We need a motorised three-axis micromanipulator for the catalogue. The buyers are electrophysiology labs doing patch clamp: it holds a glass pipette and its headstage, puts the tip on one cell under a microscope, and then has to stay there. I expect about 150 a year. It's a premium product, so stability comes before cost, but the volume won't carry expensive tooling.

Headstage and holder weigh 200 g. I want at least 20 mm of travel up and down, front to back, and along the pipette, 2.5 mm/s for coarse moves, and steps of 50 nm or finer. Once warm, the tip should drift less than 1 µm in half an hour. The user sets the pipette angle by hand, anywhere from 5 to 40 degrees down, and swings the front at least 75 degrees aside to change pipettes. It must come back to the same place, and so must the holder when it's slid back on. A 20 N push at the tool mount, in any direction, mustn't shift the hand settings. People will also drive it into the stage at full motor force, and that mustn't mark the guideways.

Keep it under 260 mm high, 220 deep and 180 wide with the front square, and under 2.5 kg without cables. It stands on a raised platform, by our usual T-slot: mouth 7.2 mm, lips 2.8 thick, chamber 20 x 3.7, M4 T-nuts. The tool holders use the same slot. It runs from our existing controller: 24 V, two-phase drivers with 256 microsteps, one nine-pin D connector per axis. A broken limit wire has to stop the axis. The rigs' earth leads end in 1 mm plugs. Expect dust and the odd drip of saline.

## Design

**1. What the tip asks of the machine**

The payload is only 2 N. The 20 N push sizes the hand joints, and the 50 nm step and the drift size the slides. The vertical axis carries about 0.9 kg with the tool, so it needs 9 + 20 = 29 N. A collision is limited only by the motor's own force.

**2. Stacking: front-back, swing, up-down, tilt, approach**

The front-back slide (Y) lies on a post. The swing joint stands on it and carries the vertical slide (Z). The tilt joint on Z carries the approach slide (X).
- With the swing joint under Y, Y would turn with the arm and its clamp would carry one more slide.
- With the tilt below Z, Z would no longer be vertical.
- With X last, it always runs along the pipette.

The post is 42.5 mm high because Y's terminal box and gland hang below the slide. The gland's end is then 9 mm above the post's foot.

**3. One slide, built three times**

Three equal units make 450 a year from one set of fixtures. Each housing is 96 x 52 mm, and the unit is 34 mm thick from carriage face to tool face. The carriage is hollow and runs over the bearing boss, so bearing and travel share the same length. The motor sits in line. Folded beside the slide it would shorten the unit, but make it 52 + 39 = 91 mm wide and add a belt that stretches.

**4. Guides without play or stick-slip**

A dovetail sticks and jumps at steps this small, and recirculating balls ripple as they enter the load. I choose crossed-roller rails, size 1: outer rails 70 mm, inner rails 53 mm, 28 rollers a side. The cage moves half as far as the slide, so 24 rollers a side still bear at the ends of the stroke. One outer rail has 1 mm of room behind it. A 15° brass gib drawn in by 1 mm moves the rail 1 × tan 15° = 0.27 mm, which takes up the play.

**5. A 39 nm step without gears**

A 100-step motor on a 1 mm lead gives 10 µm a full step, and 10 µm / 256 = 39 nm. A 2 mm lead would give 78 nm and miss the target.

- Motor: 0.06 N·m at 0.5 A. Z and X run at 0.38 A, which gives 0.046 N·m, and Y at 0.25 A, which gives 0.03 N·m.
- Need on Z: 29 N × 1 mm / (2π × 0.9) = 0.005 N·m, plus 0.01 N·m of drag from the preloaded nut.
- Stall force: 2π × 0.9 × 0.036 N·m / 1 mm = 200 N on Z and X, and 2π × 0.9 × 0.02 N·m / 1 mm = 113 N on Y. The bearing pair is rated 0.7 kN and the screw 0.6 kN.
- Holding without power: 9 N turns the screw back with 0.0013 N·m, well under the drag, so Z needs no brake.

The price of the preload is lag on reversal. Drag of 0.01 out of 0.046 N·m winds the motor by about 13 electrical degrees, or 1.4 µm, each way, so a reversal loses about 2.8 µm. Y has only 0.03 N·m, so it winds by about 19 degrees and loses about 4.3 µm. The controller has to approach from one side.

**6. Keeping motor heat out of the slide**

Y's motor gives off 0.25² × 13 = 0.8 W, and each of the others 0.38² × 13 = 1.9 W. Bolted to the housing, a motor would warm the slide that holds the tip. Its plate therefore stands on two acetal spacers, 12 mm long, and is held by two stainless dowels necked to 3 mm. The necks pass 2 × 16 × 7.1e-6 / 0.008 = 0.028 W/K; a plain 5 mm shank would pass 2.8 times as much. I estimate that the slide warms by 1.2 K at 1.9 W, still to be tested. That is about 1.3 µm over half the housing, so it should settle before recording.

**7. Swinging aside and coming back**

A block turns on a 14 mm stainless pivot. A knob draws two bronze halves together, and they wedge the pivot at 25°. The worst push is 20 N at the front end of the tool face, 121 mm from the pivot: 2.4 N·m. With 0.7 N·m on the knob I estimate 2.7 N·m of hold. A hardened 3 mm pin in an arc groove gives 90° of swing and the return position.

**8. Holding the pipette angle**

A push of 20 N at 84 mm from the tilt axis, plus the weight, comes to about 2 N·m. The lever gives about 750 N of pull. On a flat face at 12 mm radius, with friction 0.12, that holds 1.1 N·m and fails. On a 12° cone it holds 750 × 0.12 × 0.012 / (sin 12° + 0.12 cos 12°) = 3.3 N·m, and the washer behind adds about 0.4. A soft disc spring keeps about 3.7 × 58 / 750 = 0.29 N·m of drag when the lever is open. I estimate that the weight takes about 0.2 N·m, so the head should stay up, to be tested; if it drops, the spring must be stiffer. A second lever presses a bronze shoe on the stub for extra hold.

**9. Tool stop, limits and earth**

A buffer on a slotted strip beside X's T-slot can be set over 70 mm, and the holder slides back against it. Two normally closed switches in each slide open 0.75 mm before the hard stops, and a broken wire reads as a limit. Anodising insulates the housings, so each has its own 1 mm earth socket, pressed into a hole reamed after anodising. X's socket faces down, clear of Z behind it.

**Making 150 a year**

- Housings, carriages, plates, boxes and blocks: aluminium 6061, milled from bar and anodised. An extrusion die would form only the outside and leave the pocket to be milled. Pocket corners have 2.5 mm radii for a small cutter.
- Post, pivots, dowels and lever shafts: stainless 303, turned. The post is bored to 34 mm, which saves about 0.2 kg.
- Gibs, T-nuts and nut plates: brass, milled. Clamping pieces: phosphor bronze.
- Spacers, plugs, sleeve and buffer: acetal, turned.
- Caps and finger guards: laser-cut sheet.
- Bought: rails, ball screws, bearings, bellows couplings, motors, switches, glands, knob and screws.
- One shielded seven-core cable per axis, 4.5 mm thick, runs outside from gland to D plug. The Z cable is taped to the swivel block.

**Putting it together**

1. Fit inner rails and nut plate to the carriage.
2. Fit bearings and ring in the housing, then the fixed rail, one cage, the carriage, the other cage and the second rail. Set the preload with the gib.
3. Add the limit board, screw and nut, locknut and coupling.
4. Finish the motor head on the bench and plug its dowels into the housing. Two cone-point screws draw it tight.
5. Add cover strips and end plug.
6. Join post, Y, pivot, block, Z, tilt joint and X. Set each lever on its hexagon last.

For service, the cover strips come off first. With the cone-point screws and the coupling slack and the switch lead unplugged, the whole head pulls off.

**Check against the brief**

- Payload 200 g: met; I estimate 38 N on the worst roller in use, against 240 N.
- Travel 20 mm: met, 23.5 mm between switches on each axis.
- Speed 2.5 mm/s: met by design, 3 mm/s at 180 rpm.
- Step 50 nm: 39 nm commanded; motion at the tip to be tested. Missed on reversal, by the lag above, unless the existing controller can take it up: to be asked.
- Drift 1 µm: to be tested.
- Angle 5 to 40°: met, 0 to 45°. Swing 75°: met, 90°.
- Return of arm and holder: to be tested.
- 20 N push: tilt met, 3.7 against 2 N·m. Swing to be tested, as its margin is small; if it slips, the pivot must grow. The tool stop's grip isn't worked out yet.
- Collision at full force: met by estimate on Y, with its driver set to 0.25 A. For Z and X, at 200 N, the roller load has still to be worked out. At 0.38 A, a slow stall of Y with the swing joint on its stop would put an estimated 278 N on one roller, 38 N over its rating, and could mark the rails. At 0.25 A, Y stalls at 113 N. With the 38 N of normal use kept whole, that puts 38 + (278 − 38) × 113 / 200 = 174 N on that roller, under its 240 N even if the drag halves. The price is that Y loses about 4.3 µm on a reversal instead of 2.8 µm.
- Size: met, 231 high, 192 deep, at most 157 wide with the front square.
- Mass 2.5 kg: 1.9 kg estimated, to be weighed.
- T-slots (mouth 7.2, lips 2.8, chamber 20 x 3.7), D plugs (nine pins, seven cores), earth plugs (1 mm bore), broken wire (opens the circuit): met.
- 24 V controller: the windings need 4.9 V at most; its pin layout and current settings must be confirmed.
- Dust and saline: covers but no seals, and up to 25 mm of the pocket lies open beside the carriage. It needs a wiper or bellows there; to be tested.
- Cost: not costed.

Limits, and what stays open:
- There is no encoder, so lost steps go unseen. After a stall the controller must find a limit switch again.
- At 45° of tilt with Z low, X only just clears Y when swung out, so Z must be raised first. A tilt groove that ends at 40° should give more room; the gap must be worked out.
- On a flat bench the Y cable bends too tightly under its gland, so the raised platform is needed.

The model printed below leaves out the raised platform and the controller, which the brief already gives, and the tape on the Z cable.

design.py (build123d, millimetres) builds the pieces and their assembly, and ends with product, the parts list, where each made piece names the folder of its shop programs. Its other words: bodies: what moves as one, the first standing still; joins: how the copies of a body hold; joints: a tree, each at 0 in the pose drawn; after: joints that move first; holds_by: the pair that keeps a setting, or hand, or load; flexible: thin and springy; stops: copies that meet at the end of a range; couples: gears, screws, belts and cables; followers: pushed along until they touch; cables: drawn only; order: each copy with the way it comes from, and how far; show: about six seconds of the product at work; stands: false if it is held, hung or bolted down; mounted: what a wall, door or bench holds; comes_out: pulls right out; planet: wheels on a carrier; carries: the load of its use; yearly: how many are made in a year; spec: the ratings, loads, sizes and flows of such a product; drives: what moves each axis; tools: tool points with their payload; unit: two parts of one bought reducer or screw. Part 1 of 3:

FILE: design.py
"""Three-axis motorised micromanipulator: three equal ball-screw slides on a post, a swivel and a tilt clamp."""
import math

from build123d import *


LOW = (Align.CENTER, Align.CENTER, Align.MIN)
HIGH = (Align.CENTER, Align.CENTER, Align.MAX)
EDGE = 0.3  # broken edges and lead-ins
CLEAR = {2: 2.2, 2.5: 2.7, 3: 3.4, 4: 4.5, 5: 5.3, 6: 6.2}  # clearance holes
PITCH = {1.6: 0.35, 2: 0.4, 2.5: 0.45, 3: 0.5, 4: 0.7, 5: 0.8, 6: 1}  # ISO coarse threads
PRESS, REAM_END = 0.02, 0.6  # interference of pressed pins; blind reamed holes run on past them
M4_SEAT = 7.5  # counterbore for ISO 4762 M4
FLAT_HEAD = {2.5: 4.7, 3: 5.5}  # heads of ISO 7046 screws
FLAT_RIM = 0.25

# Slide unit: x runs along the screw toward the motor, z from the cover strips to the rib
BODY_L, BODY_W, BODY_H, BODY_R = 96, 52, 21.5, 3.5
RIB_W, RIB_TOP, RIB_R = 27, 28, 2
SLOT_MOUTH, SLOT_W, SLOT_LIP, SLOT_H, SLOT_RELIEF = 7.2, 20, 2.8, 3.7, 1.2
TENON_W, TENON_H = 7.1, 1.5  # locates each fitting in the T-slot
STRIP_W, STRIP_T, STRIP_SINK, STRIP_R = 12, 7, 7.2, 1
STRIP_ROOM_L, STRIP_ROOM_W, STRIP_ROOM_H = 74, 8, 5  # hollow on the inner side
SCALE_REACH, TICK_DEPTH, TICK_LENGTHS = 15, 0.15, {10: 4, 5: 3, 1: 2}  # millimetre scale of the travel; every tenth, fifth and single tick
CORNER_X, CORNER_Y = 43, 21.5
WALL_W, WALL_FOOT, WALL_NOTCH_W, WALL_NOTCH = 27.6, 0.2, 15, 0.7  # end walls between the cover strips
SCREW_Z = 10
STROKE = 12.5  # each way to the hard stop; the switches open 0.75 before it
CARRIAGE_L, CARRIAGE_FACE = 54, -6
FACE_HOLE_D, FACE_HOLE_DEPTH, FACE_HOLE_X, FACE_HOLE_Y = 4.5, 4, 23, 10.2
ROOM_X, ROOM_TOP, ROOM_R = CARRIAGE_L / 2 + STROKE, 18, 2.5  # carriage pocket
BOSS_W, BOSS_X, BOSS_FOOT = 14, 27.5, 3.3  # bearing boss
# The matched pair has its preload ground in: ring and locknut clamp its outer and inner rings solid
BEARING_BORE, BEARING_D, BEARING_W, BEARING_X, BEARING_LAND = 4, 11, 4.5, 29, 9
RING_D, RING_PITCH, RING_L, RING_NOSE_D, RING_NOSE, RING_AF = 12, 0.75, 4.5, 10.8, 1.8, 8.05  # takes an 8 mm key
LOCKNUT_AF, LOCKNUT_L, LOCKNUT_PITCH, LOCKNUT_NOSE_D, LOCKNUT_NOSE = 7, 7.5, 0.5, 6, 4.8  # its hexagon stands clear of the ring
TAKE_UP = 0.5  # the screw's thread runs on under the bearing
BEARING_XS = [BEARING_X, BEARING_X + BEARING_W]
STACK_X = BEARING_XS[1] + BEARING_W
RING_CORE, RING_CORE_X, RING_TAP_X = 11.2, 37.1, 38.3  # its tapped seat
BAY_W, BAY_X = 13.5, STACK_X + RING_L  # open bay for the coupling
PLUG_D, PLUG_T, PLUG_BORE, PLUG_L, PLUG_TIGHT = 17, 1, 15, 5, 0.08
PLUG_GROOVES, PLUG_GROOVE_W, PLUG_GROOVE_D = (-1.8, -3.4), 0.9, 14.3  # leave three gripping rings
SOCKET_D, SOCKET_L, SOCKET_X, SOCKET_Z = 2.5, 3, 26.5, 14.4
FOOT_SOCKET = (44, 10.2)  # the approach slide's rear flank faces the upright slide, so its earth socket opens downward
SOCKET_SEATS = {"left": Plane((SOCKET_X, BODY_W / 2, SOCKET_Z), z_dir=(0, 1, 0)), "right": Plane((SOCKET_X, -BODY_W / 2, SOCKET_Z), z_dir=(0, -1, 0)),
                "foot": Plane((*FOOT_SOCKET, WALL_FOOT), z_dir=(0, 0, -1))}
PLAIN_SEATS, APPROACH_SEATS = ("right", "left"), ("foot", "left")  # one takes the socket, the other a blanking pin
SPACER_D, SPACER_L, SPACER_Y, SPACER_Z = 10, 12, 14.5, 14
# The motor head is finished on the bench and plugged into the body by two dowels. A cone-point screw under each cover strip bears on
# the flank of the dowel's groove, and draws the plate onto the white spacers with 500 N (9 MPa in the acetal).
# The dowels are necked inside the spacers, so that the joint passes 0.025 W/K and the motor warms the slide by 1.2 K
DOWEL_D, DOWEL_PLAY, DOWEL_TAIL, DOWEL_NECK, DOWEL_LAND, DOWEL_HEAD_D, DOWEL_HEAD = 5, 0.03, 7.5, 3, 1, 7, 2
GROOVE_AT, GROOVE_W = 3.9, 0.8  # floor of the groove: its far end from the body's face, and its width
DRAW_X, DRAW_D, DRAW_L, DRAW_TIP, DRAW_SPOT = 44.2, 3, 5, 0.7, 3.4  # the cone-point screw, and the spot face that it passes
DRAW_LIFT = BODY_L / 2 - GROOVE_AT - (DRAW_X - DRAW_TIP / 2)  # with its cone on the flank, its tip is so far off the groove's floor
DRAW_Z = SPACER_Z - DOWEL_NECK / 2 - DRAW_LIFT - DRAW_L
JACKET_PLAY = 0.1  # in the bores of the white spacers and sleeve

# Crossed-roller guides, size 1 (4 x 8.5, 1.5 mm rollers), of the high-capacity kind: a roller every 2 mm, each rated 240 N static.
# The cage stays within the long outer rail and overruns the lead-ins of the inner one, so 24 rollers a side bear at the stroke's ends.
# The rated load at the tool is within that rating
OUTER_L, INNER_L, LEAD_IN, LEAD_IN_DEPTH = 70, 53, 0.5, 0.1
RAIL_H, RAIL_W, RAIL_PAIR, RAIL_HOLE, ROLLER_D = 4, 3.9, 8.5, 1.8, 1.5
RAIL_PITCH, RAIL_SCREWS, RAIL_SHIFT = 10, 5, 1
RAIL_BACK, RAIL_TOP = 18.5, 17.5
RAIL_FOOT, RAIL_SHOULDER, RAIL_MIDDLE = RAIL_TOP - RAIL_H, RAIL_BACK - RAIL_PAIR, RAIL_BACK - RAIL_PAIR / 2
RAIL_SINK_D, RAIL_SINK, RAIL_CLEAR = 5, 2.7, 2.6  # the holes let a rail shift 0.3 each way
RAIL_SEAT_D, RAIL_SEAT, RAIL_BORE = 3.1, 1.4, 1.65  # the rail's own counterbores
CAGE_ROLLERS, CAGE_PITCH, CAGE_L, CAGE_T, CAGE_H = 28, 2, 56, 0.4, 3.6
ROLLER_L, ROLLER_PLAY, ROLLER_LEAN, POCKET_PLAY = 1.4, 0.01, 45, 0.1
ROLLER_SEATS = [Pos((k - (CAGE_ROLLERS - 1) / 2) * CAGE_PITCH, 0, 0) * Rot(ROLLER_LEAN if k % 2 else -ROLLER_LEAN, 0, 0) for k in range(CAGE_ROLLERS)]
MIDDLE_ROLLER = CAGE_ROLLERS // 2
RAIL_XS = [(k - (RAIL_SCREWS - 1) / 2) * RAIL_PITCH for k in range(RAIL_SCREWS)]
OUTER_HOLES = [(x + RAIL_SHIFT, s * (RAIL_BACK - RAIL_HOLE)) for s in (1, -1) for x in RAIL_XS]
# The outer rail's two end holes are plain; M1.6 screws from inside hold its ends down
END_XS, END_BORE, END_DEPTH = [RAIL_XS[0] - RAIL_PITCH, RAIL_XS[-1] + RAIL_PITCH], 2.1, 3.1
END_HOLES = [(x + RAIL_SHIFT, s * (RAIL_BACK - RAIL_HOLE)) for s in (1, -1) for x in END_XS]
INNER_HOLES = [(x, s * (RAIL_SHOULDER + RAIL_HOLE)) for s in (1, -1) for x in RAIL_XS]
# One outer rail goes in with room behind it. A wedge gib is then drawn in at roller height, until the guide has no play,
# and the rail's own screws are tightened. The gib can move the rail 0.25 each way
RAIL_ROOM, GIB_ANGLE, GIB_L, GIB_LIFT, GIB_T, GIB_EDGE, GIB_Y = 1, 15, 38, 1, 3.5, 24.2, 22.2
WEDGE_L, WEDGE_ROOM_L, GIB_R = 66, 72, 3.5  # the wedge runs on past the gib's flange, behind all the rollers
LEDGE_W, GIB_ROOM_Y, GIB_ROOM_L, GIB_LEDGE, GIB_DEPTH = 9, 24.5, 46, 14.5, 5.8
GIB_HOLES = [(x + RAIL_PITCH / 2, GIB_Y) for x in RAIL_XS[:-1]]
GIB_TIP, GIB_FLANGE = RAIL_TOP - GIB_LIFT, GIB_LEDGE - GIB_LIFT
GIB_BACK = GIB_FLANGE - GIB_T

# Carriage and ball screw 6 x 1
CHANNEL_W, CHANNEL_FLOOR, CARRIAGE_TOP, CARRIAGE_R, MOUTH_EASE = 17, 3, 17.4, 1, 1
CAM_FLAT, CAM_RAMP, CAM_H, CAM_FOOT, CAM_TOP = 4, 2, 1.3, 8, 11
INNER_DEPTH = 5
BALL_D, BALL_LEAD, BALL_END, BALL_KEY, SHAFT_END_D = 6, 1, -41, 3, 3
NUT_D, NUT_L, NUT_THREAD, NUT_PITCH, NUT_NOSE, NUT_AF, NUT_HEX = 13, 15, 10, 0.75, 8.5, 9, 4
# The nut's nose floats in the post and screws into a plate. Two pins keep the plate captive and within 0.25 of the axis, and its
# countersink takes the nose's tip up to 0.9 off centre. The nut is tightened with the carriage at the motor end, where the screw centres it
NUT_X, NUT_POST, NUT_WALL, NUT_HOLE, NUT_LEAD_IN = -12, 10, 3.5, 10.5, 0.6
NUT_PLATE_W, NUT_PLATE_DOWN, NUT_PLATE_UP, NUT_PLATE_T, NUT_SLOT_W, NUT_SLOT_R = 15, 6.6, 7.2, 4, 4.3, 1.6
NUT_PINS, NUT_PIN_D, NUT_PIN_L, NUT_PIN_SINK, NUT_PIN_HOLE = [(-5.2, 5), (5.2, 5)], 2, 6, 0.5, 2.5
COUPLING_D, COUPLING_L, COUPLING_X, HUB_L = 12, 22, 46, 6
FOLDS, FOLD_PITCH, FOLD_START = 9, 1.3, 4
HUB_SCREWS, HUB_FLATS = [(-1, 2.2), (1, COUPLING_L - HUB_L / 2)], (1.2, 2)  # side and place of each set screw; its flat from the axis

# Limit switches on a board beside the carriage
BOARD_T, BOARD_R = 1, 1
LIMIT_L, LIMIT_W, LIMIT_Y, LIMIT_LEDGE, LIMIT_DEPTH, LIMIT_ROOM_Y, LIMIT_ROOM_L = 52, 8.5, -19.25, 12.5, 5.3, -24, 70
LIMIT_HOLES = [(-5, 1.75), (5, 1.75)]
SWITCH_L, SWITCH_W, SWITCH_H, SWITCH_X, SWITCH_Y = 7.5, 4.5, 2.7, 15, -3.95
PLUNGER_D, PLUNGER_OUT, PLUNGER_TRAVEL = 1.4, 1.65, 1.4  # opens at 0.5; the cam pushes it 1 at the hard stop
LEAD_D, LEAD_Y, LEAD_Z, NOTCH_W, NOTCH_TOP = 2.4, -18, 8.3, 2.6, 10
LEDGES = [(GIB_ROOM_L, (RAIL_SHIFT, GIB_ROOM_Y - LEDGE_W / 2), GIB_LEDGE), (LIMIT_ROOM_L, (0, LIMIT_ROOM_Y + LEDGE_W / 2), LIMIT_LEDGE)]

# Motor head: z runs along the motor's axis from its flange, the terminal box lies toward -y
PLATE_W, PLATE_BACK, PLATE_T, PLATE_R, PLATE_BORE, KEY_HOLE = 40, 30, 10, 2.5, 14, 5
PLATE_SINK, SPACER_SINK, RELIEF_W = 7, 5, 7
CROSS_W, CROSS_DEPTH = 24, 0.4  # motor and box stand on the corners that this cross leaves
PILOT_D, PILOT_H, PILOT_SEAT, MOTOR_SHAFT_L = 22, 1.5, 1.7, 14  # motor face: pilot 22 and four M3 on a 31 square
HEAD_X = BODY_L / 2 + SPACER_L + PLATE_T
DUCT_W, DUCT_DEPTH, DUCT_IN, DUCT_OUT = 2.6, 5, (15.2, 4.6), (5, -21.3)  # way of the switch lead
DUCT_BEND_X, DUCT_BEND_R = 10.25, 5  # in the upright plate it bends, to pass midway between the bore and a spacer dowel
GROMMET_HOLE, GROMMET_PANEL, GROMMET_BORE, GROMMET_D, GROMMET_RIM, GROMMET_ROOM = 5, 1.5, 3, 7, 1.2, 7.3  # the hole passes a plug
MOTOR_D, MOTOR_L, MOTOR_FLANGE, MOTOR_BAND, MOTOR_LID, MOTOR_HOLES, MOTOR_SHAFT = 39, 26, 2.2, 7.5, 0.8, 31, 5
MOTOR_STEP = 0.4  # the smooth band stands proud of the ribs
MOTOR_GROOVES = (6.75, 20.25, 34.5)  # degrees to each side of the flange's four edges
BOX_H, BOX_FRONT, BOX_SCOOP, BOX_NOTCH, BOX_NOTCH_Y = 31, -5.5, 19.8, 2.8, -20.4
BOX_ROOM_W, BOX_LAND, BOX_WAY_W, BOX_WAY = 24, -24, 13, -27  # room for the board and its wires
BOX_HOLES, BOX_DEPTH = [(-15.5, -26), (15.5, -26)], 8.5
CAP_R, CAP_BACK, CAP_CORNER, CAP_T, CAP_SINK, CAP_PLAY = 18.4, 28.4, 3.5, 1.9, 5.2, 0.1
CAP_HOLES, CAP_DEPTH = [(-15, -19.2), (15, -19.2)], 5.6
GLAND_Z, GLAND_D, GLAND_PITCH, GLAND_L, CABLE_D = 18.3, 8, 1, 19.5, 4.5
GLAND_SEAT_D, GLAND_SEAT, GLAND_AF, GLAND_HEX_D, GLAND_HEX, GLAND_NECK_D = 10, 2.7, 11, 12, 4, 9
GLAND_CAP_D, GLAND_CAP_L, GLAND_NOSE_D, GLAND_NOSE, GLAND_MOUTH_D, GLAND_MOUTH = 11, 11, 9.6, 4.5, 7.6, 1.5
# The cable's cores come through a notch in the junction board and lie flat on its pads; both sockets open toward the cap
JUNCTION_W, JUNCTION_H, JUNCTION_Z, JUNCTION_DEPTH, JUNCTION_NOTCH_W, JUNCTION_NOTCH = 23, 19, 12.5, 4.5, 7, 7.5
JUNCTION_HOLES, PLUG_PITCH = [(-9, -6.5), (9, -6.5)], 15
CORES, CORE_D, CORE_PITCH, CORE_ROW, WIRE_D = 7, 0.9, 2, -2, 0.8
CORE_PADS = [((k - (CORES - 1) / 2) * CORE_PITCH, CORE_ROW) for k in range(CORES)]
GUARD_W, GUARD_L, GUARD_T, GUARD_BEND, GUARD_R = 14, 23, 0.46, 0.5, 1
GUARD_LEG, GUARD_PITCH, GUARD_Z, GUARD_DEPTH, GUARD_SINK = 8, 9, -4.5, 5, 1.5  # its foot, sunk in the motor plate

# Adjustable stop on the approach slide
STOP_W, STOP_SLOT_L, STOP_SLOT_W, STOP_Y, STOP_AT = 12.4, 73, 3.3, -20.3, 30
STOP_WAY_L, STOP_WAY_W, STOP_WAY_H = 80, 5.8, 3.5  # way of the square nut
THUMB_D, THUMB_H, THUMB_L, BUFFER_D, BUFFER_L = 10, 4.5, 14, 7, 8

# Post, swivel and tilt clamp
POST_D, POST_H = 40, 42.5
POST_MOUTH, POST_BORE, POST_FLOOR, POST_ROOF = 18, 34, 9, 5.5  # hollow above a solid foot
T_NUT_W, T_NUT_T, T_NUT_EDGE = 19.4, 3.3, 0.5
T_RIB_W, T_RIB_H = 6.8, 1  # stands in the slot's mouth and lengthens the threads
T_BACK_W, T_REBATE = 13.5, 0.7  # a carriage's nut passes the end walls: its back runs in their notch, 0.6 clear or more all round
SHORT_NUT, SWIVEL_NUT, LONG_NUT = (28, 18), (41, 29), (51, 38)  # length, pitch of the two holes
FLANGE_D, FLANGE_T, FLANGE_SINK, SCALLOP_D, COLLAR_D, COLLAR_TOP = 40, 7.5, 4.2, 8.2, 26, 18
LAND_D, LAND_TOP = 17, 19  # the block stands on this land, clear of the collar
PIVOT_D, PIVOT_PLAY, END_PLAY, PIVOT_DEPTH, HOLLOW_D, HOLLOW_H = 14, 0.05, 0.15, 13, 16, 9
DISC_D, DISC_T, DISC_SPIGOT_D, DISC_SPIGOT_H, DISC_SINK = 24, 1.5, 10, 2, 9
BLOCK_W, BLOCK_H, BLOCK_BACK, BLOCK_R, BLOCK_FACE, EAR_T, EAR_H, EAR_SINK = 29, 30, 13.5, 3, 22.5, 9, 48, 4
PAD_D, PAD_OFFSET, PAD_GAP, PAD_END, PAD_PLAY = 15, 10, 2, 14.2, 0.1
PAD_L = PAD_END - PAD_GAP
SCOOP_R, SCOOP_ANGLE = 12, 25  # pad and bush wedge the pivot at this angle: 0.7 N m on the knob holds 2.7 N m
KNOB_D, KNOB_NECK_D, KNOB_NECK, KNOB_L, KNOB_RIBS, KNOB_STUD = 21, 13, 18, 31.5, 36, 28
PIN_D, PIN_L, PIN_OUT, PIN_R, TRACK_W, TRACK_DEPTH = 3, 10, 3, 10.3, 3.4, 3.5  # hardened stop pins in arc grooves
SWING, TILT, TILT_MOST = 90, 28, 45
HUB_D, HUB_T, STUB_D, STUB_L = 28, 8, 10, 24.5  # tilt pivot
HUB_SINK_D, HUB_SINK = 7.9, 6  # its button heads lie below the block's rear face
TILT_L, TILT_W, TILT_UP, TILT_DOWN, TILT_BORE, TILT_SINK = 28, 38, 8.5, 8, 25, 5
TILT_SEAT, LOCK_AT = 23.5, 16  # carriage's middle and locking screw, from the hub's face
# The front lever draws the block's hollow cone onto the hub. From the block's rear: a web, a washer keyed to the pivot, a soft disc spring
# and the nut end of the drag shaft. 0.75 N m on the lever presses the spring flat and gives 750 N, which holds 3.7 N m (friction 0.12).
CONE_D, CONE_L, CONE_ANGLE, CONE_PLAY, TILT_PIN_R = 23.6, 4, 12, 0.5, 8.5  # the cone's small end is the hub's face
TILT_REAR = CONE_PLAY - CONE_L
WEB_END, WEB_HOLE, SPRING_ROOM, WASHER_D, WASHER_T = 27.5, 6.6, 10.2, 9.9, 4
KEY_AF, KEY_PLAY, KEY_END, STUD_D, STUD_THREAD, STUD_END = 5.5, 0.1, 29.8, 5, 31.1, 39
SPRING_D, SPRING_BORE, SPRING_T, SPRING_CONE = 10, 5.2, 0.25, 0.3
SPRING_END = WEB_END + WASHER_T + SPRING_T
DRAG_D, DRAG_FLANGE, DRAG_DEPTH = 8, 1.5, 12
SLEEVE_D, SLEEVE_OUT = 10, 11
LEVER_D, LEVER_T, LEVER_L, LEVER_W, LEVER_BLEND, LEVER_LEAN, LEVER_SINK = 13.5, 6, 29, 3.2, 6, 10, 4.6
DRAG_L = TILT_W + SLEEVE_OUT + LEVER_T - SPRING_END
SLEEVE_L = DRAG_L - DRAG_FLANGE - LEVER_T - JACKET_PLAY
CLAMP_TURN, LOCK_TURN = 60, 110  # free swing of the levers at any tilt; a little further on they rest against the approach slide
SHAFT_D, SHAFT_PLAY = 6, 0.03
NECK_AF, NECK_L = 5, 4.2  # hexagon under the lever's set screw
LOCK_L, LOCK_THREAD = 14.5, 7.5
# The side lever presses a bronze saddle on the stub. The saddle has the stub's radius and can't turn in its pocket: 0.75 N m on the lever
# gives 13 MPa on the stub and holds 0.8 N m more, 4.5 N m with the cone
SHOE_BACK, SHOE_FRONT, SHOE_W, SHOE_DOWN, SHOE_UP, SHOE_R, SHOE_PLAY = 7.5, 3.1, 6.4, 4.5, 8.2, 1.7, 0.2

# Plugs for the controller, D-sub 9 (IEC 60807-3, shell size E)
HOOD_W, HOOD_H, HOOD_L, HOOD_NECK, SHELL_W, SHELL_H, SHELL_L = 31, 15, 36, 13, 17.8, 9.3, 6
PIN_PITCH, ROW_PITCH = 2.77, 2.84
CONNECTOR_XS, CONNECTOR_Y = (-28, -64, -100), 172

# Where the links stand
Y_AT, Z_AT, X_AT = 10, 10, -9  # each carriage from the middle of its stroke
SWIVEL_Y, Z_HEIGHT, TILT_HEIGHT, TILT_ALONG = 28.5, 130, 124, 2.5
Y_HEIGHT = POST_H - CARRIAGE_FACE
BLOCK_Z = Y_HEIGHT + RIB_TOP + LAND_TOP + BLOCK_H / 2
Z_FRONT = SWIVEL_Y - BLOCK_FACE - RIB_TOP
HUB_Y = Z_FRONT + CARRIAGE_FACE
STOP_ANGLE = TILT_MOST / 2


def both(x, y):
    """Four points, mirrored about both axes."""
    return [(i * x, j * y) for i in (1, -1) for j in (1, -1)]


def pair(pitch):
    return [(-pitch / 2, 0), (pitch / 2, 0)]


def across(x):
    """A plane square to the screw at x; its own x and y are the unit's y and z."""
    return Plane.YZ.offset(x)


def t_slot(face, side):
    """Section of the T-slot under a face that looks up (side 1) or down (-1)."""
    deep = SLOT_LIP + SLOT_H + SLOT_RELIEF
    with BuildSketch() as slot:
        with Locations((0, face - side * deep / 2)):
            Rectangle(SLOT_MOUTH, deep)
        with Locations((0, face - side * (SLOT_LIP + SLOT_H / 2))):
            Rectangle(SLOT_W, SLOT_H)
    return slot.sketch


def stop_track(r, swing):
    """Arc groove about the origin whose ends stop the pin after the given swing."""
    half = swing / 2 - math.degrees((TRACK_W - PIN_D) / 2 / r)
    with BuildSketch() as track:
        SlotArc(Edge.make_circle(r, start_angle=-half, end_angle=half), TRACK_W)
    return track.sketch


def polar(r, angle):
    return r * math.cos(math.radians(angle)), r * math.sin(math.radians(angle))


def turned(*profile):
    """Half section for a revolve about z, from (radius, z) corners."""
    with BuildSketch(Plane.XZ) as half:
        Polygon(*profile, align=None)
    return half.sketch


def hexagon(across_flats, turn=0):
    with BuildSketch() as outline:
        RegularPolygon(across_flats / 2, 6, major_radius=False, rotation=turn)
    return outline.sketch


# ---------------------------------------------------------------- slide unit


def gib_slope(z):
    """The y of the wedge face at a height z."""
    return RAIL_BACK + RAIL_ROOM + (RAIL_TOP - z) * math.tan(math.radians(GIB_ANGLE))


def end_walls():
    """They close the ends between the cover strips; the bearing boss is left standing on what lies between them."""
    with BuildPart() as walls:
        with Locations((0, 0, WALL_FOOT)):
            Box(BODY_L, WALL_W, STRIP_T + EDGE - WALL_FOOT, align=LOW)
        Box(BODY_L, WALL_NOTCH_W, WALL_NOTCH, align=LOW, mode=Mode.SUBTRACT)
        Box(2 * ROOM_X, WALL_W, BOSS_FOOT, align=LOW, mode=Mode.SUBTRACT)
        feet = walls.edges().group_by(Axis.Z)[0] + walls.edges().filter_by(Axis.Y).group_by(Axis.Z)[1]
        chamfer(feet + walls.edges().filter_by(Axis.Z).group_by(SortBy.LENGTH)[-1], EDGE)
    return walls.part


def slide_body(seats):
    end = BODY_L / 2
    with BuildPart() as body:
        with BuildSketch(Plane.XY.offset(STRIP_T)):
            RectangleRounded(BODY_L, BODY_W, BODY_R)
        extrude(amount=BODY_H - STRIP_T)
        chamfer(body.edges().group_by(Axis.Z)[0] + body.edges().group_by(Axis.Z)[-1], EDGE)
        add(end_walls())
        with BuildSketch(Plane.XY.offset(BODY_H - EDGE)):
            RectangleRounded(BODY_L, RIB_W, RIB_R)
        extrude(amount=RIB_TOP - BODY_H + EDGE)
        extrude(across(0) * t_slot(RIB_TOP, 1), amount=end, both=True, mode=Mode.SUBTRACT)
        slot = body.edges().filter_by_position(Axis.Y, -SLOT_W / 2, SLOT_W / 2).filter_by_position(Axis.Z, SCREW_Z, RIB_TOP - EDGE).group_by(Axis.X)
        chamfer(body.edges().group_by(Axis.Z)[-1] + slot[0] + slot[-1], EDGE)
        # carriage pocket round the bearing boss, with the rail seats at its sides
        for reach, extra, top in ((RAIL_BACK, RAIL_ROOM, RAIL_TOP), (RAIL_MIDDLE, 0, ROOM_TOP)):
            with BuildSketch() as room:
                with Locations((0, extra / 2)):
                    Rectangle(2 * ROOM_X, 2 * reach + extra)
                with Locations((ROOM_X, 0)):
                    Rectangle(2 * (ROOM_X - BOSS_X), BOSS_W, mode=Mode.SUBTRACT)
                fillet(room.vertices().filter_by(lambda v: abs(v.X) > ROOM_X - 1), ROOM_R)
            extrude(amount=top, mode=Mode.SUBTRACT)
        for length, middle, ledge in LEDGES:
            with BuildSketch():
                with Locations(middle):
                    RectangleRounded(length, LEDGE_W, ROOM_R)
            extrude(amount=ledge, mode=Mode.SUBTRACT)
        with BuildSketch(Plane((RAIL_SHIFT, gib_slope(RAIL_TOP), RAIL_TOP), x_dir=(1, 0, 0), z_dir=(0, *polar(1, GIB_ANGLE - 90)))):
            with Locations((0, ROOM_R)):  # sloping wall behind the gib
                SlotOverall(WEDGE_ROOM_L, 2 * ROOM_R)
        extrude(amount=RAIL_TOP, mode=Mode.SUBTRACT)
        with Locations((end, LEAD_Y, NOTCH_TOP)):  # way of the switch lead
            Box(2 * (end - LIMIT_L / 2), NOTCH_W, NOTCH_TOP, align=HIGH, mode=Mode.SUBTRACT)
        with Locations(Plane.XY.offset(BODY_H)):
            with Locations(*both(CORNER_X, CORNER_Y)):
                CounterSinkHole(3 / 2, 3 / 2 + EDGE, counter_sink_angle=90)
            with Locations(*OUTER_HOLES):
                CounterBoreHole(RAIL_CLEAR / 2, RAIL_SINK_D / 2, RAIL_SINK, depth=BODY_H - RAIL_TOP)
        with Locations(*[(x, y, RAIL_TOP) for x, y in END_HOLES]):
            Cylinder(1.6 / 2, END_DEPTH, align=LOW, mode=Mode.SUBTRACT)
        with Locations(*[(x + RAIL_SHIFT, y, GIB_LEDGE) for x, y in GIB_HOLES]):
            Cylinder(2 / 2, GIB_DEPTH, align=LOW, mode=Mode.SUBTRACT)
        with Locations(*[(x, LIMIT_Y - y, LIMIT_LEDGE) for x, y in LIMIT_HOLES]):
            Cylinder(2 / 2, LIMIT_DEPTH, align=LOW, mode=Mode.SUBTRACT)
        # motor end: coupling bay, thread of the ring, bearing seat and its shoulder
        with BuildSketch(across(BAY_X)):
            SlotCenterToCenter(2 * SCREW_Z, BAY_W, rotation=90)
        extrude(amount=end - BAY_X, mode=Mode.SUBTRACT)
        for back, width in ((EDGE, BAY_W), (0, BAY_W + 2 * EDGE)):
            with BuildSketch(across(end - back)):
                SlotCenterToCenter(2 * SCREW_Z, width, rotation=90)
        loft(mode=Mode.SUBTRACT)
        for d, x in ((RING_D, RING_TAP_X), (RING_CORE, RING_CORE_X), (BEARING_D, BEARING_X), (BEARING_LAND, BOSS_X)):
            with BuildSketch(across(x)):
                with Locations((0, SCREW_Z)):
                    Circle(d / 2)
            extrude(amount=BAY_X - x, mode=Mode.SUBTRACT)
        with Locations(*[Plane((end, y, SPACER_Z), z_dir=(1, 0, 0)) for y, _ in pair(2 * SPACER_Y)]):
            CounterSinkHole(DOWEL_D / 2, DOWEL_D / 2 + EDGE, depth=end - ROOM_X + ROOM_R, counter_sink_angle=90)
        with Locations(*[Plane((DRAW_X, y, 0), z_dir=(0, 0, -1)) for y, _ in pair(2 * SPACER_Y)]):
            CounterBoreHole(DRAW_D / 2, DRAW_SPOT / 2, STRIP_T, depth=SPACER_Z)
        # far end: the ball nut and its box spanner go in through the plug's hole
        with Locations(Plane((-end, 0, SCREW_Z), z_dir=(-1, 0, 0))):
            CounterSinkHole(PLUG_BORE / 2, PLUG_BORE / 2 + EDGE, depth=end - ROOM_X, counter_sink_angle=90)
        with Locations(*[Plane((-end, y, SPACER_Z), z_dir=(-1, 0, 0)) for y, _ in pair(2 * SPACER_Y)]):
            CounterSinkHole(4 / 2, 4 / 2 + EDGE, depth=end - ROOM_X + ROOM_R, counter_sink_angle=90)
        with Locations(*[SOCKET_SEATS[seat] for seat in seats]):
            Hole((SOCKET_D - PRESS) / 2, depth=SOCKET_L + REAM_END)
    return body.part


def make_slide_body():
    return slide_body(PLAIN_SEATS)


def make_approach_slide_body():
    return slide_body(APPROACH_SEATS)


def make_carriage():
    side = RIB_W / 2
    with BuildPart() as carriage:
        with BuildSketch(Plane.XY.offset(CARRIAGE_FACE)):
            RectangleRounded(CARRIAGE_L, RIB_W, CARRIAGE_R)
        extrude(amount=RAIL_FOOT - CARRIAGE_FACE)
        chamfer(carriage.edges().group_by(Axis.Z)[0], EDGE)
        with Locations((0, 0, RAIL_FOOT)):  # shoulders of the inner rails
            Box(CARRIAGE_L, 2 * RAIL_SHOULDER, CARRIAGE_TOP - RAIL_FOOT, align=LOW)
        with BuildSketch(Plane.XY.offset(CAM_FOOT)):  # cam for the limit switches
            Polygon((-CAM_FLAT / 2, -side - CAM_H), (CAM_FLAT / 2, -side - CAM_H), (CAM_FLAT / 2 + CAM_RAMP, -side),
                    (-CAM_FLAT / 2 - CAM_RAMP, -side), align=None)
        extrude(amount=CAM_TOP - CAM_FOOT)
        with BuildSketch(Plane.XY.offset(CHANNEL_FLOOR)):  # channels to each side of the nut post
            with Locations(*[(NUT_X + NUT_POST / 2 + x, 0) for x, _ in pair(NUT_POST + CARRIAGE_L)]):
                RectangleRounded(CARRIAGE_L, CHANNEL_W, ROOM_R)
            with Locations((NUT_X + NUT_WALL + NUT_SLOT_W / 2, 0)):  # slot of the nut plate
                RectangleRounded(NUT_SLOT_W, CHANNEL_W, NUT_SLOT_R)
        extrude(amount=CARRIAGE_TOP, mode=Mode.SUBTRACT)
        # the mouth is eased to clear the root of the bearing boss
        chamfer(carriage.edges().filter_by(Axis.Z).filter_by(lambda e: e.center().X > CARRIAGE_L / 2 - 0.1 and abs(e.center().Y) < RAIL_SHOULDER - 1),
                MOUTH_EASE)
        extrude(across(0) * t_slot(CARRIAGE_FACE, -1), amount=CARRIAGE_L / 2, both=True, mode=Mode.SUBTRACT)
        with Locations(Plane((NUT_X, 0, SCREW_Z), z_dir=(-1, 0, 0))):
            CounterSinkHole(NUT_HOLE / 2, NUT_HOLE / 2 + EDGE, depth=NUT_POST, counter_sink_angle=90)
        with Locations(*[Plane((NUT_X, y, SCREW_Z + z), z_dir=(-1, 0, 0)) for y, z in NUT_PINS]):
            Hole(NUT_PIN_D / 2, depth=NUT_WALL + NUT_SLOT_W / 2)
        with Locations(*[(x, y, RAIL_FOOT) for x, y in INNER_HOLES]):
            Cylinder(1.6 / 2, INNER_DEPTH, align=HIGH, mode=Mode.SUBTRACT)
        with Locations(*[(x, y, CARRIAGE_FACE) for x, y in both(FACE_HOLE_X, FACE_HOLE_Y)]):
            Cylinder(FACE_HOLE_D / 2, FACE_HOLE_DEPTH, align=LOW, mode=Mode.SUBTRACT)
    return carriage.part


def gib_outline():
    """Plan of the gib: the long wedge, and the flange that its screws draw in."""
    root = gib_slope(GIB_FLANGE)
    with BuildSketch() as outline:
        with Locations((0, RAIL_BACK)):
            Rectangle(WEDGE_L, root - RAIL_BACK, align=(Align.CENTER, Align.MIN))
            Rectangle(GIB_L, GIB_EDGE - RAIL_BACK, align=(Align.CENTER, Align.MIN))
        fillet(outline.vertices().group_by(Axis.Y)[1].sort_by(Axis.X)[1:3], GIB_R)
    return outline.sketch


def make_gib():
    """It is drawn in the unit's y and z; the nose lies between the rail's back and the body's sloping wall."""
    with BuildPart() as gib:
        extrude(Plane.XY.offset(GIB_BACK) * gib_outline(), amount=GIB_T, dir=(0, 0, 1))
        with BuildSketch(across(0)):
            Polygon((RAIL_BACK, GIB_FLANGE), (gib_slope(GIB_FLANGE), GIB_FLANGE), (gib_slope(GIB_TIP), GIB_TIP), (RAIL_BACK + EDGE, GIB_TIP),
                    (RAIL_BACK, GIB_TIP - EDGE), align=None)
        extrude(amount=WEDGE_L / 2, both=True)
        with Locations(*GIB_HOLES):
            Cylinder(RAIL_CLEAR / 2, GIB_TIP, align=LOW, mode=Mode.SUBTRACT)
    return gib.part


def nut_plate_outline():
    with BuildSketch() as outline:
        with Locations((0, (NUT_PLATE_UP - NUT_PLATE_DOWN) / 2)):
            RectangleRounded(NUT_PLATE_W, NUT_PLATE_UP + NUT_PLATE_DOWN, 1)
    return outline.sketch


def make_nut_plate():
    """Either face may lie toward the nut."""
    with BuildPart() as plate:
        extrude(nut_plate_outline(), amount=NUT_PLATE_T)
        chamfer(plate.edges().group_by(Axis.Z)[0] + plate.edges().group_by(Axis.Z)[-1], NUT_LEAD_IN)
        with Locations(Plane.XY.offset(NUT_PLATE_T), Plane((0, 0, 0), z_dir=(0, 0, -1))):
            CounterSinkHole(NUT_THREAD / 2, NUT_THREAD / 2 + EDGE, counter_sink_angle=90)
        with Locations(*NUT_PINS):
            Hole(NUT_PIN_HOLE / 2)
    return plate.part


def strip_outline(width):
    """Plan of a strip along the body's edge: the outer corners follow the body."""
    with BuildSketch() as outline:
        with Locations((0, BODY_W / 2 - width / 2)):
            Rectangle(BODY_L, width)
        fillet(outline.vertices().group_by(Axis.Y)[-1], BODY_R)
        fillet(outline.vertices().group_by(Axis.Y)[0], STRIP_R)
    return outline.sketch


def make_cover_strip():
    with BuildPart() as strip:
        extrude(strip_outline(STRIP_W), amount=STRIP_T)
        chamfer(strip.edges().group_by(Axis.Z)[0] + strip.edges().group_by(Axis.Z)[-1], EDGE)
        with BuildSketch(Plane.XY.offset(STRIP_T)):
            with Locations((0, (BODY_W - STRIP_W) / 2)):
                SlotOverall(STRIP_ROOM_L, STRIP_ROOM_W)
        extrude(amount=-STRIP_ROOM_H, mode=Mode.SUBTRACT)
        with Locations(*[Plane((s * CORNER_X, CORNER_Y, 0), z_dir=(0, 0, -1)) for s in (1, -1)]):
            CounterSinkHole(CLEAR[3] / 2, STRIP_SINK / 2, counter_sink_angle=90)
    return strip.part


def ticks():
    """Place and length of each tick."""
    return [(x, next(length for step, length in TICK_LENGTHS.items() if x % step == 0)) for x in range(-SCALE_REACH, SCALE_REACH + 1)]


def make_scale_strip():
    """A cover strip with the travel's scale engraved in its flank."""
    with BuildPart() as strip:
        add(make_cover_strip())
        for x, length in ticks():
            with BuildSketch():
                with Locations((x, BODY_W / 2)):
                    RegularPolygon(TICK_DEPTH, 4)
            extrude(amount=length, mode=Mode.SUBTRACT)
    return strip.part


def make_stop_strip():
    height = RIB_TOP - BODY_H
    with BuildPart() as strip:
        extrude(strip_outline(STOP_W), amount=height)
        chamfer(strip.edges().group_by(Axis.Z)[0], EDGE)
        with BuildSketch():
            with Locations((0, -STOP_Y)):
                SlotOverall(STOP_SLOT_L, STOP_SLOT_W)
        extrude(amount=height, mode=Mode.SUBTRACT)
        chamfer(strip.edges().group_by(Axis.Z)[-1], EDGE)
        with BuildSketch():
            with Locations((0, -STOP_Y)):
                RectangleRounded(STOP_WAY_L, STOP_WAY_W, ROOM_R)
        extrude(amount=STOP_WAY_H, mode=Mode.SUBTRACT)
        with Locations(*[(s * CORNER_X, CORNER_Y, height) for s in (1, -1)]):
            CounterSinkHole(CLEAR[3] / 2, STRIP_SINK / 2, counter_sink_angle=90)
    return strip.part


def make_stop_buffer():
    """The tool carrier runs against it; the thumb screw clamps it to the stop strip."""
    return tube(BUFFER_D, CLEAR[3], BUFFER_L)


def make_end_plug():
    r, shank = PLUG_D / 2, (PLUG_BORE + PLUG_TIGHT) / 2  # light press in the body
    with BuildPart() as plug:
        revolve(turned((0, -PLUG_L), (shank - 2 * EDGE, -PLUG_L), (shank, 2 * EDGE - PLUG_L), (shank, 0), (r, 0), (r, PLUG_T - EDGE),
                       (r - EDGE, PLUG_T), (0, PLUG_T)), Axis.Z)
        with BuildSketch(Plane.XZ):
            with Locations(*[(PLUG_GROOVE_D / 2, z) for z in PLUG_GROOVES]):
                Rectangle(1, PLUG_GROOVE_W, align=Align.MIN)
        revolve(axis=Axis.Z, mode=Mode.SUBTRACT)
    return plug.part


def tube(d, bore, length, edge=EDGE):
    with BuildPart() as piece:
        Cylinder(d / 2, length, align=LOW)
        chamfer(piece.edges().filter_by(GeomType.CIRCLE), edge)
        Hole(bore / 2)
    return piece.part


def make_spacer():
    """Carries the motor plate and keeps its heat from the body."""
    return tube(SPACER_D, DOWEL_D + JACKET_PLAY, SPACER_L)


def dowel_profile():
    """Radius and z from the tail to the head; z = 0 is the body's face. The tail slides into the body, the seat is pressed into the plate."""
    tail, seat, neck, head = (DOWEL_D - DOWEL_PLAY) / 2, (DOWEL_D + PRESS) / 2, DOWEL_NECK / 2, DOWEL_HEAD_D / 2
    under = SPACER_L + PLATE_T - SPACER_SINK
    groove, slope = GROOVE_W - GROOVE_AT, tail - neck
    return [(tail - 2 * EDGE, -DOWEL_TAIL), (tail, 2 * EDGE - DOWEL_TAIL), (tail, -GROOVE_AT - slope), (neck, -GROOVE_AT), (neck, groove),
            (tail, groove + slope), (tail, DOWEL_LAND), (neck, DOWEL_LAND + slope), (neck, SPACER_L - DOWEL_LAND - (seat - neck)),
            (seat, SPACER_L - DOWEL_LAND), (seat, under), (head, under), (head, under + DOWEL_HEAD)]


def make_spacer_dowel():
    """Centres the motor plate on the body and draws it onto the spacer."""
    profile = dowel_profile()
    with BuildPart() as pin:
        revolve(turned((0, profile[0][1]), *profile, (0, profile[-1][1])), Axis.Z)
    return pin.part


def make_bearing_ring():
    """Its nose bears on the outer ring; it is tightened before the screw goes in."""
    r, nose = RING_D / 2, RING_NOSE_D / 2
    with BuildPart() as ring:
        revolve(turned((0, 0), (nose, 0), (nose, RING_NOSE), (r - EDGE, RING_NOSE), (r, RING_NOSE + EDGE), (r, RING_L - EDGE), (r - EDGE, RING_L),
                       (0, RING_L)), Axis.Z)
        extrude(hexagon(RING_AF), amount=RING_L, mode=Mode.SUBTRACT)
    return ring.part


def make_locknut():
    """Its nose reaches through the retaining ring to the inner ring."""
    with BuildPart() as nut:
        Cylinder(LOCKNUT_NOSE_D / 2, LOCKNUT_NOSE, align=LOW)
        extrude(Plane.XY.offset(LOCKNUT_NOSE) * hexagon(LOCKNUT_AF), amount=LOCKNUT_L - LOCKNUT_NOSE)
        Hole(BEARING_BORE / 2)
    return nut.part


def make_guard():
    """Finger guard over the coupling; the origin is the outside corner of its bend."""
    with BuildPart() as guard:
        with BuildSketch(Plane.XZ) as section:
            Polygon((0, 0), (-GUARD_L, 0), (-GUARD_L, -GUARD_T), (-GUARD_T, -GUARD_T), (-GUARD_T, -GUARD_LEG), (0, -GUARD_LEG), align=None)
            fillet(section.vertices().sort_by_distance((0, 0, 0))[1], GUARD_BEND)
            fillet(section.vertices().sort_by_distance((0, 0, 0))[0], GUARD_BEND + GUARD_T)
        extrude(amount=GUARD_W / 2, both=True)
        fillet(guard.edges().filter_by(Axis.Z).group_by(Axis.X)[0], GUARD_R)
        with Locations(*[Plane((0, y, GUARD_Z), z_dir=(1, 0, 0)) for y, _ in pair(GUARD_PITCH)]):
            Hole(CLEAR[2] / 2)
    return guard.part


# ---------------------------------------------------------------- motor head


def plate_holes(side):
    """Spacer holes, guard holes and the lead's entry; side is 1 with the box under the slide, -1 with it over the rib."""
    spacers = [(x, side * (SPACER_Z - SCREW_Z)) for x, _ in pair(2 * SPACER_Y)]
    guard = [(x, side * (GUARD_Z - SCREW_Z)) for x, _ in pair(GUARD_PITCH)]
    return spacers, guard, (-side * DUCT_IN[0], -side * DUCT_IN[1])


def duct(side):
    """Groove under the motor's flange that leads the switch wires to the terminal box."""
    entry, out = plate_holes(side)[2], (-side * DUCT_OUT[0], DUCT_OUT[1])
    with BuildSketch() as groove:
        with BuildLine() as path:
            if side > 0:
                Line(entry, out)
            else:
                FilletPolyline(entry, (DUCT_BEND_X, entry[1]), out, radius=DUCT_BEND_R)
        SlotArc(path.wire(), DUCT_W)
    return groove.sketch


def guard_seat(side):
    with BuildSketch() as seat:
        with Locations((0, -side * (SCREW_Z + GUARD_LEG / 2))):
            RectangleRounded(GUARD_W + 2 * ROOM_R, GUARD_LEG + 1, ROOM_R)
    return seat.sketch


def motor_plate(side):
    spacers, guard, entry = plate_holes(side)
    with BuildPart() as plate:
        with BuildSketch():
            with Locations((0, (PLATE_W / 2 - PLATE_BACK) / 2)):
                RectangleRounded(PLATE_W, PLATE_W / 2 + PLATE_BACK, PLATE_R)
        extrude(amount=-PLATE_T)
        chamfer(plate.edges().group_by(Axis.Z)[0] + plate.edges().group_by(Axis.Z)[-1], EDGE)
        for size in ((CROSS_W, 2 * PLATE_BACK), (PLATE_W, CROSS_W)):
            Box(*size, CROSS_DEPTH, align=HIGH, mode=Mode.SUBTRACT)
        Hole(PLATE_BORE / 2)
        Hole(PILOT_D / 2, depth=PILOT_SEAT)
        with BuildSketch():  # opens the counterbores into the pilot's seat, where a sliver would be left
            with Locations((0, spacers[0][1])):
                Rectangle(2 * SPACER_Y, RELIEF_W)
        extrude(amount=-PILOT_SEAT, mode=Mode.SUBTRACT)
        with Locations(*spacers):
            CounterBoreHole(DOWEL_D / 2, M4_SEAT / 2, SPACER_SINK)
        extrude(duct(side), amount=DUCT_DEPTH, dir=(0, 0, -1), mode=Mode.SUBTRACT)
        with Locations(entry):
            CounterBoreHole(GROMMET_HOLE / 2, GROMMET_ROOM / 2, PLATE_T - GROMMET_PANEL)
        with Locations(*[Plane((x, y, -PLATE_T), z_dir=(0, 0, -1)) for x, y in both(MOTOR_HOLES / 2, MOTOR_HOLES / 2) + BOX_HOLES]):
            CounterSinkHole(CLEAR[3] / 2, PLATE_SINK / 2, counter_sink_angle=90)
        extrude(Plane.XY.offset(-PLATE_T) * guard_seat(side), amount=GUARD_SINK, dir=(0, 0, 1), mode=Mode.SUBTRACT)
        with Locations(*[(x, y, GUARD_SINK - PLATE_T) for x, y in guard]):
            Cylinder(2 / 2, GUARD_DEPTH, align=LOW, mode=Mode.SUBTRACT)
        with Locations(Plane((0, 0, -PLATE_T / 2), z_dir=(0, 1, 0))):  # a key reaches the coupling from both ends
            Hole(KEY_HOLE / 2)
    return plate.part


def make_motor_plate():
    return motor_plate(1)


def make_upright_motor_plate():
    return motor_plate(-1)


def cap_outline(play):
    with BuildSketch() as outline:
        with Locations((0, -(CAP_BACK + play) / 2)):
            Rectangle(2 * (CAP_R + play), CAP_BACK + play)
        fillet(outline.vertices().group_by(Axis.Y)[0], CAP_CORNER + play)
        Circle(CAP_R + play)
    return outline.sketch

def make_terminal_box():
    with BuildPart() as box:
        with BuildSketch() as plan:
            with Locations((0, (BOX_FRONT - PLATE_BACK) / 2)):
                Rectangle(PLATE_W, PLATE_BACK + BOX_FRONT)
            fillet(plan.vertices().group_by(Axis.Y)[0], PLATE_R)
            Circle(BOX_SCOOP, mode=Mode.SUBTRACT)
            Rectangle(BOX_ROOM_W, -2 * BOX_LAND, mode=Mode.SUBTRACT)
            Rectangle(BOX_WAY_W, -2 * BOX_WAY, mode=Mode.SUBTRACT)
        extrude(amount=BOX_H)
        Box(PLATE_W, -2 * BOX_NOTCH_Y, BOX_NOTCH, align=LOW, mode=Mode.SUBTRACT)  # clears the motor's flange
        extrude(Plane.XY.offset(BOX_H) * cap_outline(CAP_PLAY), amount=CAP_T, dir=(0, 0, -1), mode=Mode.SUBTRACT)
        with Locations(*BOX_HOLES):
            Cylinder(3 / 2, BOX_DEPTH, align=LOW, mode=Mode.SUBTRACT)
        with Locations(*[(x, y, BOX_H - CAP_T) for x, y in CAP_HOLES]):
            Cylinder(2.5 / 2, CAP_DEPTH, align=HIGH, mode=Mode.SUBTRACT)
        with Locations(*[Plane((-x, BOX_LAND, JUNCTION_Z + y), z_dir=(0, 1, 0)) for x, y in JUNCTION_HOLES]):
            Hole(2.5 / 2, depth=JUNCTION_DEPTH)
        with Locations(Plane((0, BOX_WAY, GLAND_Z), z_dir=(0, 1, 0))):
            Hole(GLAND_D / 2, depth=PLATE_BACK + BOX_WAY)
    return box.part


def make_cap():
    with BuildPart() as cap:
        extrude(cap_outline(0), amount=CAP_T, dir=(0, 0, 1))
        chamfer(cap.edges().group_by(Axis.Z)[-1], EDGE)
        with Locations(*[(x, y, CAP_T) for x, y in CAP_HOLES]):
            CounterSinkHole(CLEAR[2.5] / 2, CAP_SINK / 2, counter_sink_angle=90)
    return cap.part


def junction_outline():
    with BuildSketch() as outline:
        Rectangle(JUNCTION_W, JUNCTION_H)
        with Locations((0, JUNCTION_H / 2)):
            Rectangle(JUNCTION_NOTCH_W, 2 * JUNCTION_NOTCH, mode=Mode.SUBTRACT)
        fillet(outline.vertices(), BOARD_R)
    return outline.sketch


def limit_outline():
    with BuildSketch() as outline:
        RectangleRounded(LIMIT_L, LIMIT_W, BOARD_R)
    return outline.sketch


def bare_board(outline, holes, screw):
    with BuildPart() as board:
        extrude(outline, amount=BOARD_T)
        with Locations(*holes):
            Hole(CLEAR[screw] / 2)
    return board.part


def make_junction_board():
    return bare_board(junction_outline(), JUNCTION_HOLES, 2.5)


def make_limit_board():
    return bare_board(limit_outline(), LIMIT_HOLES, 2)


# ---------------------------------------------------------------- post, swivel and tilt clamp


def t_nut(length, pitch, rebated=False):
    """Clamping plate for the T-slot; z = 0 bears on the lips."""
    with BuildPart() as nut:
        with BuildSketch():
            RectangleRounded(length, T_NUT_W, 1)
        extrude(amount=-T_NUT_T)
        chamfer(nut.edges().group_by(Axis.Z)[0] + nut.edges().group_by(Axis.Z)[-1], T_NUT_EDGE)
        if rebated:
            with Locations(*[(0, y, -T_NUT_T) for y, _ in pair(T_BACK_W + T_NUT_W)]):
                Box(length, T_NUT_W, T_REBATE, align=LOW, mode=Mode.SUBTRACT)
        with BuildSketch():
            SlotCenterToCenter(pitch, T_RIB_W)
        extrude(amount=T_RIB_H)
        with Locations(*pair(pitch)):
            Hole(4 / 2)
    return nut.part


def make_short_t_nut():
    return t_nut(*SHORT_NUT, rebated=True)


def make_swivel_t_nut():
    return t_nut(*SWIVEL_NUT)


def make_long_t_nut():
    return t_nut(*LONG_NUT)


def make_post():
    """The platform's T-nut should be 38 long, the slot's whole length: it bears on 275 mm2 of the lips. One of 28 still has 165."""
    with BuildPart() as post:
        Cylinder(POST_D / 2, POST_H + TENON_H, align=LOW)
        chamfer(post.edges().group_by(Axis.Z)[0], EDGE)
        with Locations(*[(x, 0, POST_H) for x, _ in pair(POST_D + TENON_W)]):
            Box(POST_D, POST_D, TENON_H, align=LOW, mode=Mode.SUBTRACT)
        with BuildSketch():  # the mouth, notched for the two screws and their key
            Circle(POST_MOUTH / 2)
            SlotCenterToCenter(SHORT_NUT[1], M4_SEAT, rotation=90)
        extrude(amount=POST_FLOOR, mode=Mode.SUBTRACT)
        with Locations((0, 0, POST_FLOOR)):
            Cylinder(POST_BORE / 2, POST_H - POST_ROOF - POST_FLOOR, align=LOW, mode=Mode.SUBTRACT)
        extrude(across(0) * t_slot(0, -1), amount=POST_D / 2, both=True, mode=Mode.SUBTRACT)
        with Locations(*[(0, y) for y, _ in pair(SHORT_NUT[1])]):
            Hole(CLEAR[4] / 2)
    return post.part


def make_swivel_pivot():
    r, shaft, top = FLANGE_D / 2, (PIVOT_D - PIVOT_PLAY) / 2, LAND_TOP + BLOCK_H + END_PLAY
    holes = [(0, y) for y, _ in pair(SWIVEL_NUT[1])]
    with BuildPart() as pivot:
        revolve(turned((0, HOLLOW_H), (HOLLOW_D / 2, HOLLOW_H), (HOLLOW_D / 2, -TENON_H), (r, -TENON_H), (r, FLANGE_T - EDGE), (r - EDGE, FLANGE_T),
                       (COLLAR_D / 2, FLANGE_T), (COLLAR_D / 2, COLLAR_TOP), (LAND_D / 2, COLLAR_TOP), (LAND_D / 2, LAND_TOP), (shaft, LAND_TOP),
                       (shaft, top - EDGE), (shaft - EDGE, top), (0, top)), Axis.Z)
        with Locations(*pair(FLANGE_D + TENON_W)):
            Box(FLANGE_D, FLANGE_D, TENON_H, align=HIGH, mode=Mode.SUBTRACT)
        with Locations(*[(x, y, COLLAR_TOP) for x, y in holes]):  # the counterbores scallop the collar
            CounterBoreHole(CLEAR[4] / 2, SCALLOP_D / 2, COLLAR_TOP - FLANGE_T + FLANGE_SINK)
        with Locations((0, 0, top)):
            CounterBoreHole(4 / 2, DISC_SPIGOT_D / 2, DISC_SPIGOT_H + EDGE, depth=PIVOT_DEPTH)
        with Locations((*polar(PIN_R, -SWING / 2), LAND_TOP)):
            Cylinder((PIN_D - PRESS) / 2, PIN_L - PIN_OUT + REAM_END, align=HIGH, mode=Mode.SUBTRACT)
    return pivot.part


def make_swivel_disc():
    r, spigot = DISC_D / 2, DISC_SPIGOT_D / 2 - PIVOT_PLAY
    with BuildPart() as disc:
        revolve(turned((0, -DISC_SPIGOT_H), (spigot - EDGE, -DISC_SPIGOT_H), (spigot, EDGE - DISC_SPIGOT_H), (spigot, 0), (r, 0),
                       (r, DISC_T - 2 * EDGE), (r - 2 * EDGE, DISC_T), (0, DISC_T)), Axis.Z)
        with Locations((0, 0, DISC_T)):
            CounterSinkHole(CLEAR[4] / 2, DISC_SINK / 2, counter_sink_angle=90)
    return disc.part


def make_swivel_block():
    """The origin is on the pivot's axis at half height; the ears face -y."""
    with BuildPart() as block:
        with BuildSketch() as plan:
            with Locations((0, (BLOCK_BACK - BLOCK_FACE) / 2)):
                Rectangle(BLOCK_W, BLOCK_BACK + BLOCK_FACE)
            fillet(plan.vertices().group_by(Axis.Y)[-1], BLOCK_R)
        extrude(amount=BLOCK_H / 2, both=True)
        with Locations((0, EAR_T / 2 - BLOCK_FACE)):
            Box(BLOCK_W, EAR_T, EAR_H)
        with Locations((0, -BLOCK_FACE - TENON_H / 2)):
            Box(TENON_W, TENON_H, EAR_H)
        with Locations(Plane((0, 0, -BLOCK_H / 2), z_dir=(0, 0, -1))):
            CounterSinkHole(PIVOT_D / 2, PIVOT_D / 2 + EDGE, counter_sink_angle=90)
        with Locations(*[Plane((x, -PAD_OFFSET, 0), z_dir=(x, 0, 0)) for x, _ in pair(BLOCK_W)]):  # bore of the split cotter
            CounterSinkHole(PAD_D / 2, PAD_D / 2 + EDGE, counter_sink_angle=90)
        with Locations(*[Plane((0, EAR_T - BLOCK_FACE, z), z_dir=(0, 1, 0)) for z, _ in pair(LONG_NUT[1])]):
            CounterBoreHole(CLEAR[4] / 2, M4_SEAT / 2, EAR_SINK)
        extrude(Plane.XY.offset(-BLOCK_H / 2) * stop_track(PIN_R, SWING), amount=TRACK_DEPTH, dir=(0, 0, 1), mode=Mode.SUBTRACT)
    return block.part


def scoop_centre():
    """The y and z of the scoop's axis; the scoop is flatter than the pivot, and touches it along one line."""
    y, z = polar(SCOOP_R - (PIVOT_D - PIVOT_PLAY) / 2, -SCOOP_ANGLE)
    return PAD_OFFSET + y, z


def cotter_half(bore):
    """The knob draws two of these together on the pivot; z runs outward from the block's middle, and the scoop lies at +y."""
    with BuildPart() as half:
        with Locations((0, 0, PAD_GAP)):
            add(tube(PAD_D - PAD_PLAY, bore, PAD_L))
        with Locations(Plane((0, *scoop_centre()), z_dir=(1, 0, 0))):
            Cylinder(SCOOP_R, PAD_D, mode=Mode.SUBTRACT)
    return half.part


def make_clamp_pad():
    return cotter_half(CLEAR[5])


def make_threaded_bush():
    return cotter_half(5)


def cone_r(z):
    """Radius of the tilt clamp's cone at z from the hub's face."""
    return CONE_D / 2 - z * math.tan(math.radians(CONE_ANGLE))


def make_tilt_pivot():
    """z runs out from the carriage's face, y up along its T-slot."""
    r, stub, stud = HUB_D / 2, (STUB_D - PIVOT_PLAY) / 2, STUD_D / 2
    rim, shoulder, end = HUB_T - CONE_L, HUB_T + STUB_L, HUB_T + STUD_END
    with BuildPart() as pivot:
        revolve(turned((0, -TENON_H), (r, -TENON_H), (r, rim - EDGE), (r - EDGE, rim), (cone_r(-CONE_L), rim), (cone_r(0), HUB_T), (stub, HUB_T),
                       (stub, shoulder - 2 * EDGE), (stub - 2 * EDGE, shoulder), (stud, shoulder), (stud, end - 2 * EDGE), (stud - 2 * EDGE, end),
                       (0, end)), Axis.Z)
        extrude(Plane.XY.offset(shoulder) * hexagon(KEY_AF - KEY_PLAY), amount=KEY_END - STUB_L)
        with Locations(*pair(HUB_D + TENON_W)):
            Box(HUB_D, HUB_D, TENON_H, align=HIGH, mode=Mode.SUBTRACT)
        with Locations(*[(0, y, HUB_T) for y, _ in pair(SHORT_NUT[1])]):
            CounterBoreHole(CLEAR[4] / 2, HUB_SINK_D / 2, HUB_SINK)
        with Locations((*polar(TILT_PIN_R, -STOP_ANGLE), HUB_T)):
            Hole((PIN_D - PRESS) / 2, depth=HUB_T)
    return pivot.part


def shoe_outline(play):
    """Plan of the shoe or its pocket, in the block's x and along the pivot from the locking screw."""
    with BuildSketch() as outline:
        with Locations((-(SHOE_BACK + SHOE_FRONT) / 2, 0)):
            RectangleRounded(SHOE_BACK - SHOE_FRONT + 2 * play, SHOE_W + 2 * play, SHOE_R)
    return outline.sketch


def make_tilt_block():
    """z runs along the pivot from the hub's face, x down the approach slide, y toward its carriage."""
    bore = STUB_D / 2
    with BuildPart() as block:
        with Locations((0, (TILT_UP - TILT_DOWN) / 2, TILT_REAR)):
            Box(TILT_L, TILT_UP + TILT_DOWN, TILT_W - TILT_REAR, align=LOW)
        with Locations((0, TILT_UP + TENON_H / 2, TILT_SEAT)):
            Box(TILT_L, TENON_H, TENON_W)
        revolve(turned((0, TILT_REAR), (cone_r(TILT_REAR), TILT_REAR), (cone_r(CONE_PLAY), CONE_PLAY), (bore + EDGE, CONE_PLAY),
                       (bore, CONE_PLAY + EDGE), (bore, TILT_BORE), (0, TILT_BORE)), Axis.Z, mode=Mode.SUBTRACT)
        # pocket of the shoe, which the carriage covers
        extrude(Plane((0, TILT_UP, LOCK_AT), x_dir=(1, 0, 0), z_dir=(0, -1, 0)) * shoe_outline(SHOE_PLAY), amount=TILT_UP + SHOE_DOWN + SHOE_PLAY,
                dir=(0, -1, 0), mode=Mode.SUBTRACT)
        with Locations((0, 0, TILT_W)):
            CounterSinkHole(SPRING_ROOM / 2, SPRING_ROOM / 2 + EDGE, depth=TILT_W - WEB_END, counter_sink_angle=90)
        Hole(WEB_HOLE / 2)
        with Locations(*[Plane((x, -TILT_DOWN, TILT_SEAT), z_dir=(0, -1, 0)) for x, _ in pair(SHORT_NUT[1])]):
            CounterBoreHole(CLEAR[4] / 2, M4_SEAT / 2, TILT_SINK)
        with Locations(Plane((-TILT_L / 2, 0, LOCK_AT), z_dir=(-1, 0, 0))):  # tapped right through into the pocket
            Hole(SHAFT_D / 2, depth=TILT_L / 2)
        extrude(stop_track(TILT_PIN_R, TILT_MOST), amount=TRACK_DEPTH, dir=(0, 0, 1), mode=Mode.SUBTRACT)
    return block.part


def make_keyed_washer():
    """It can't turn on the pivot, so the block's friction never reaches the drag shaft."""
    with BuildPart() as washer:
        Cylinder(WASHER_D / 2, WASHER_T, align=LOW)
        chamfer(washer.edges().filter_by(GeomType.CIRCLE), EDGE / 2)
        extrude(hexagon(KEY_AF), amount=WASHER_T, mode=Mode.SUBTRACT)
    return washer.part
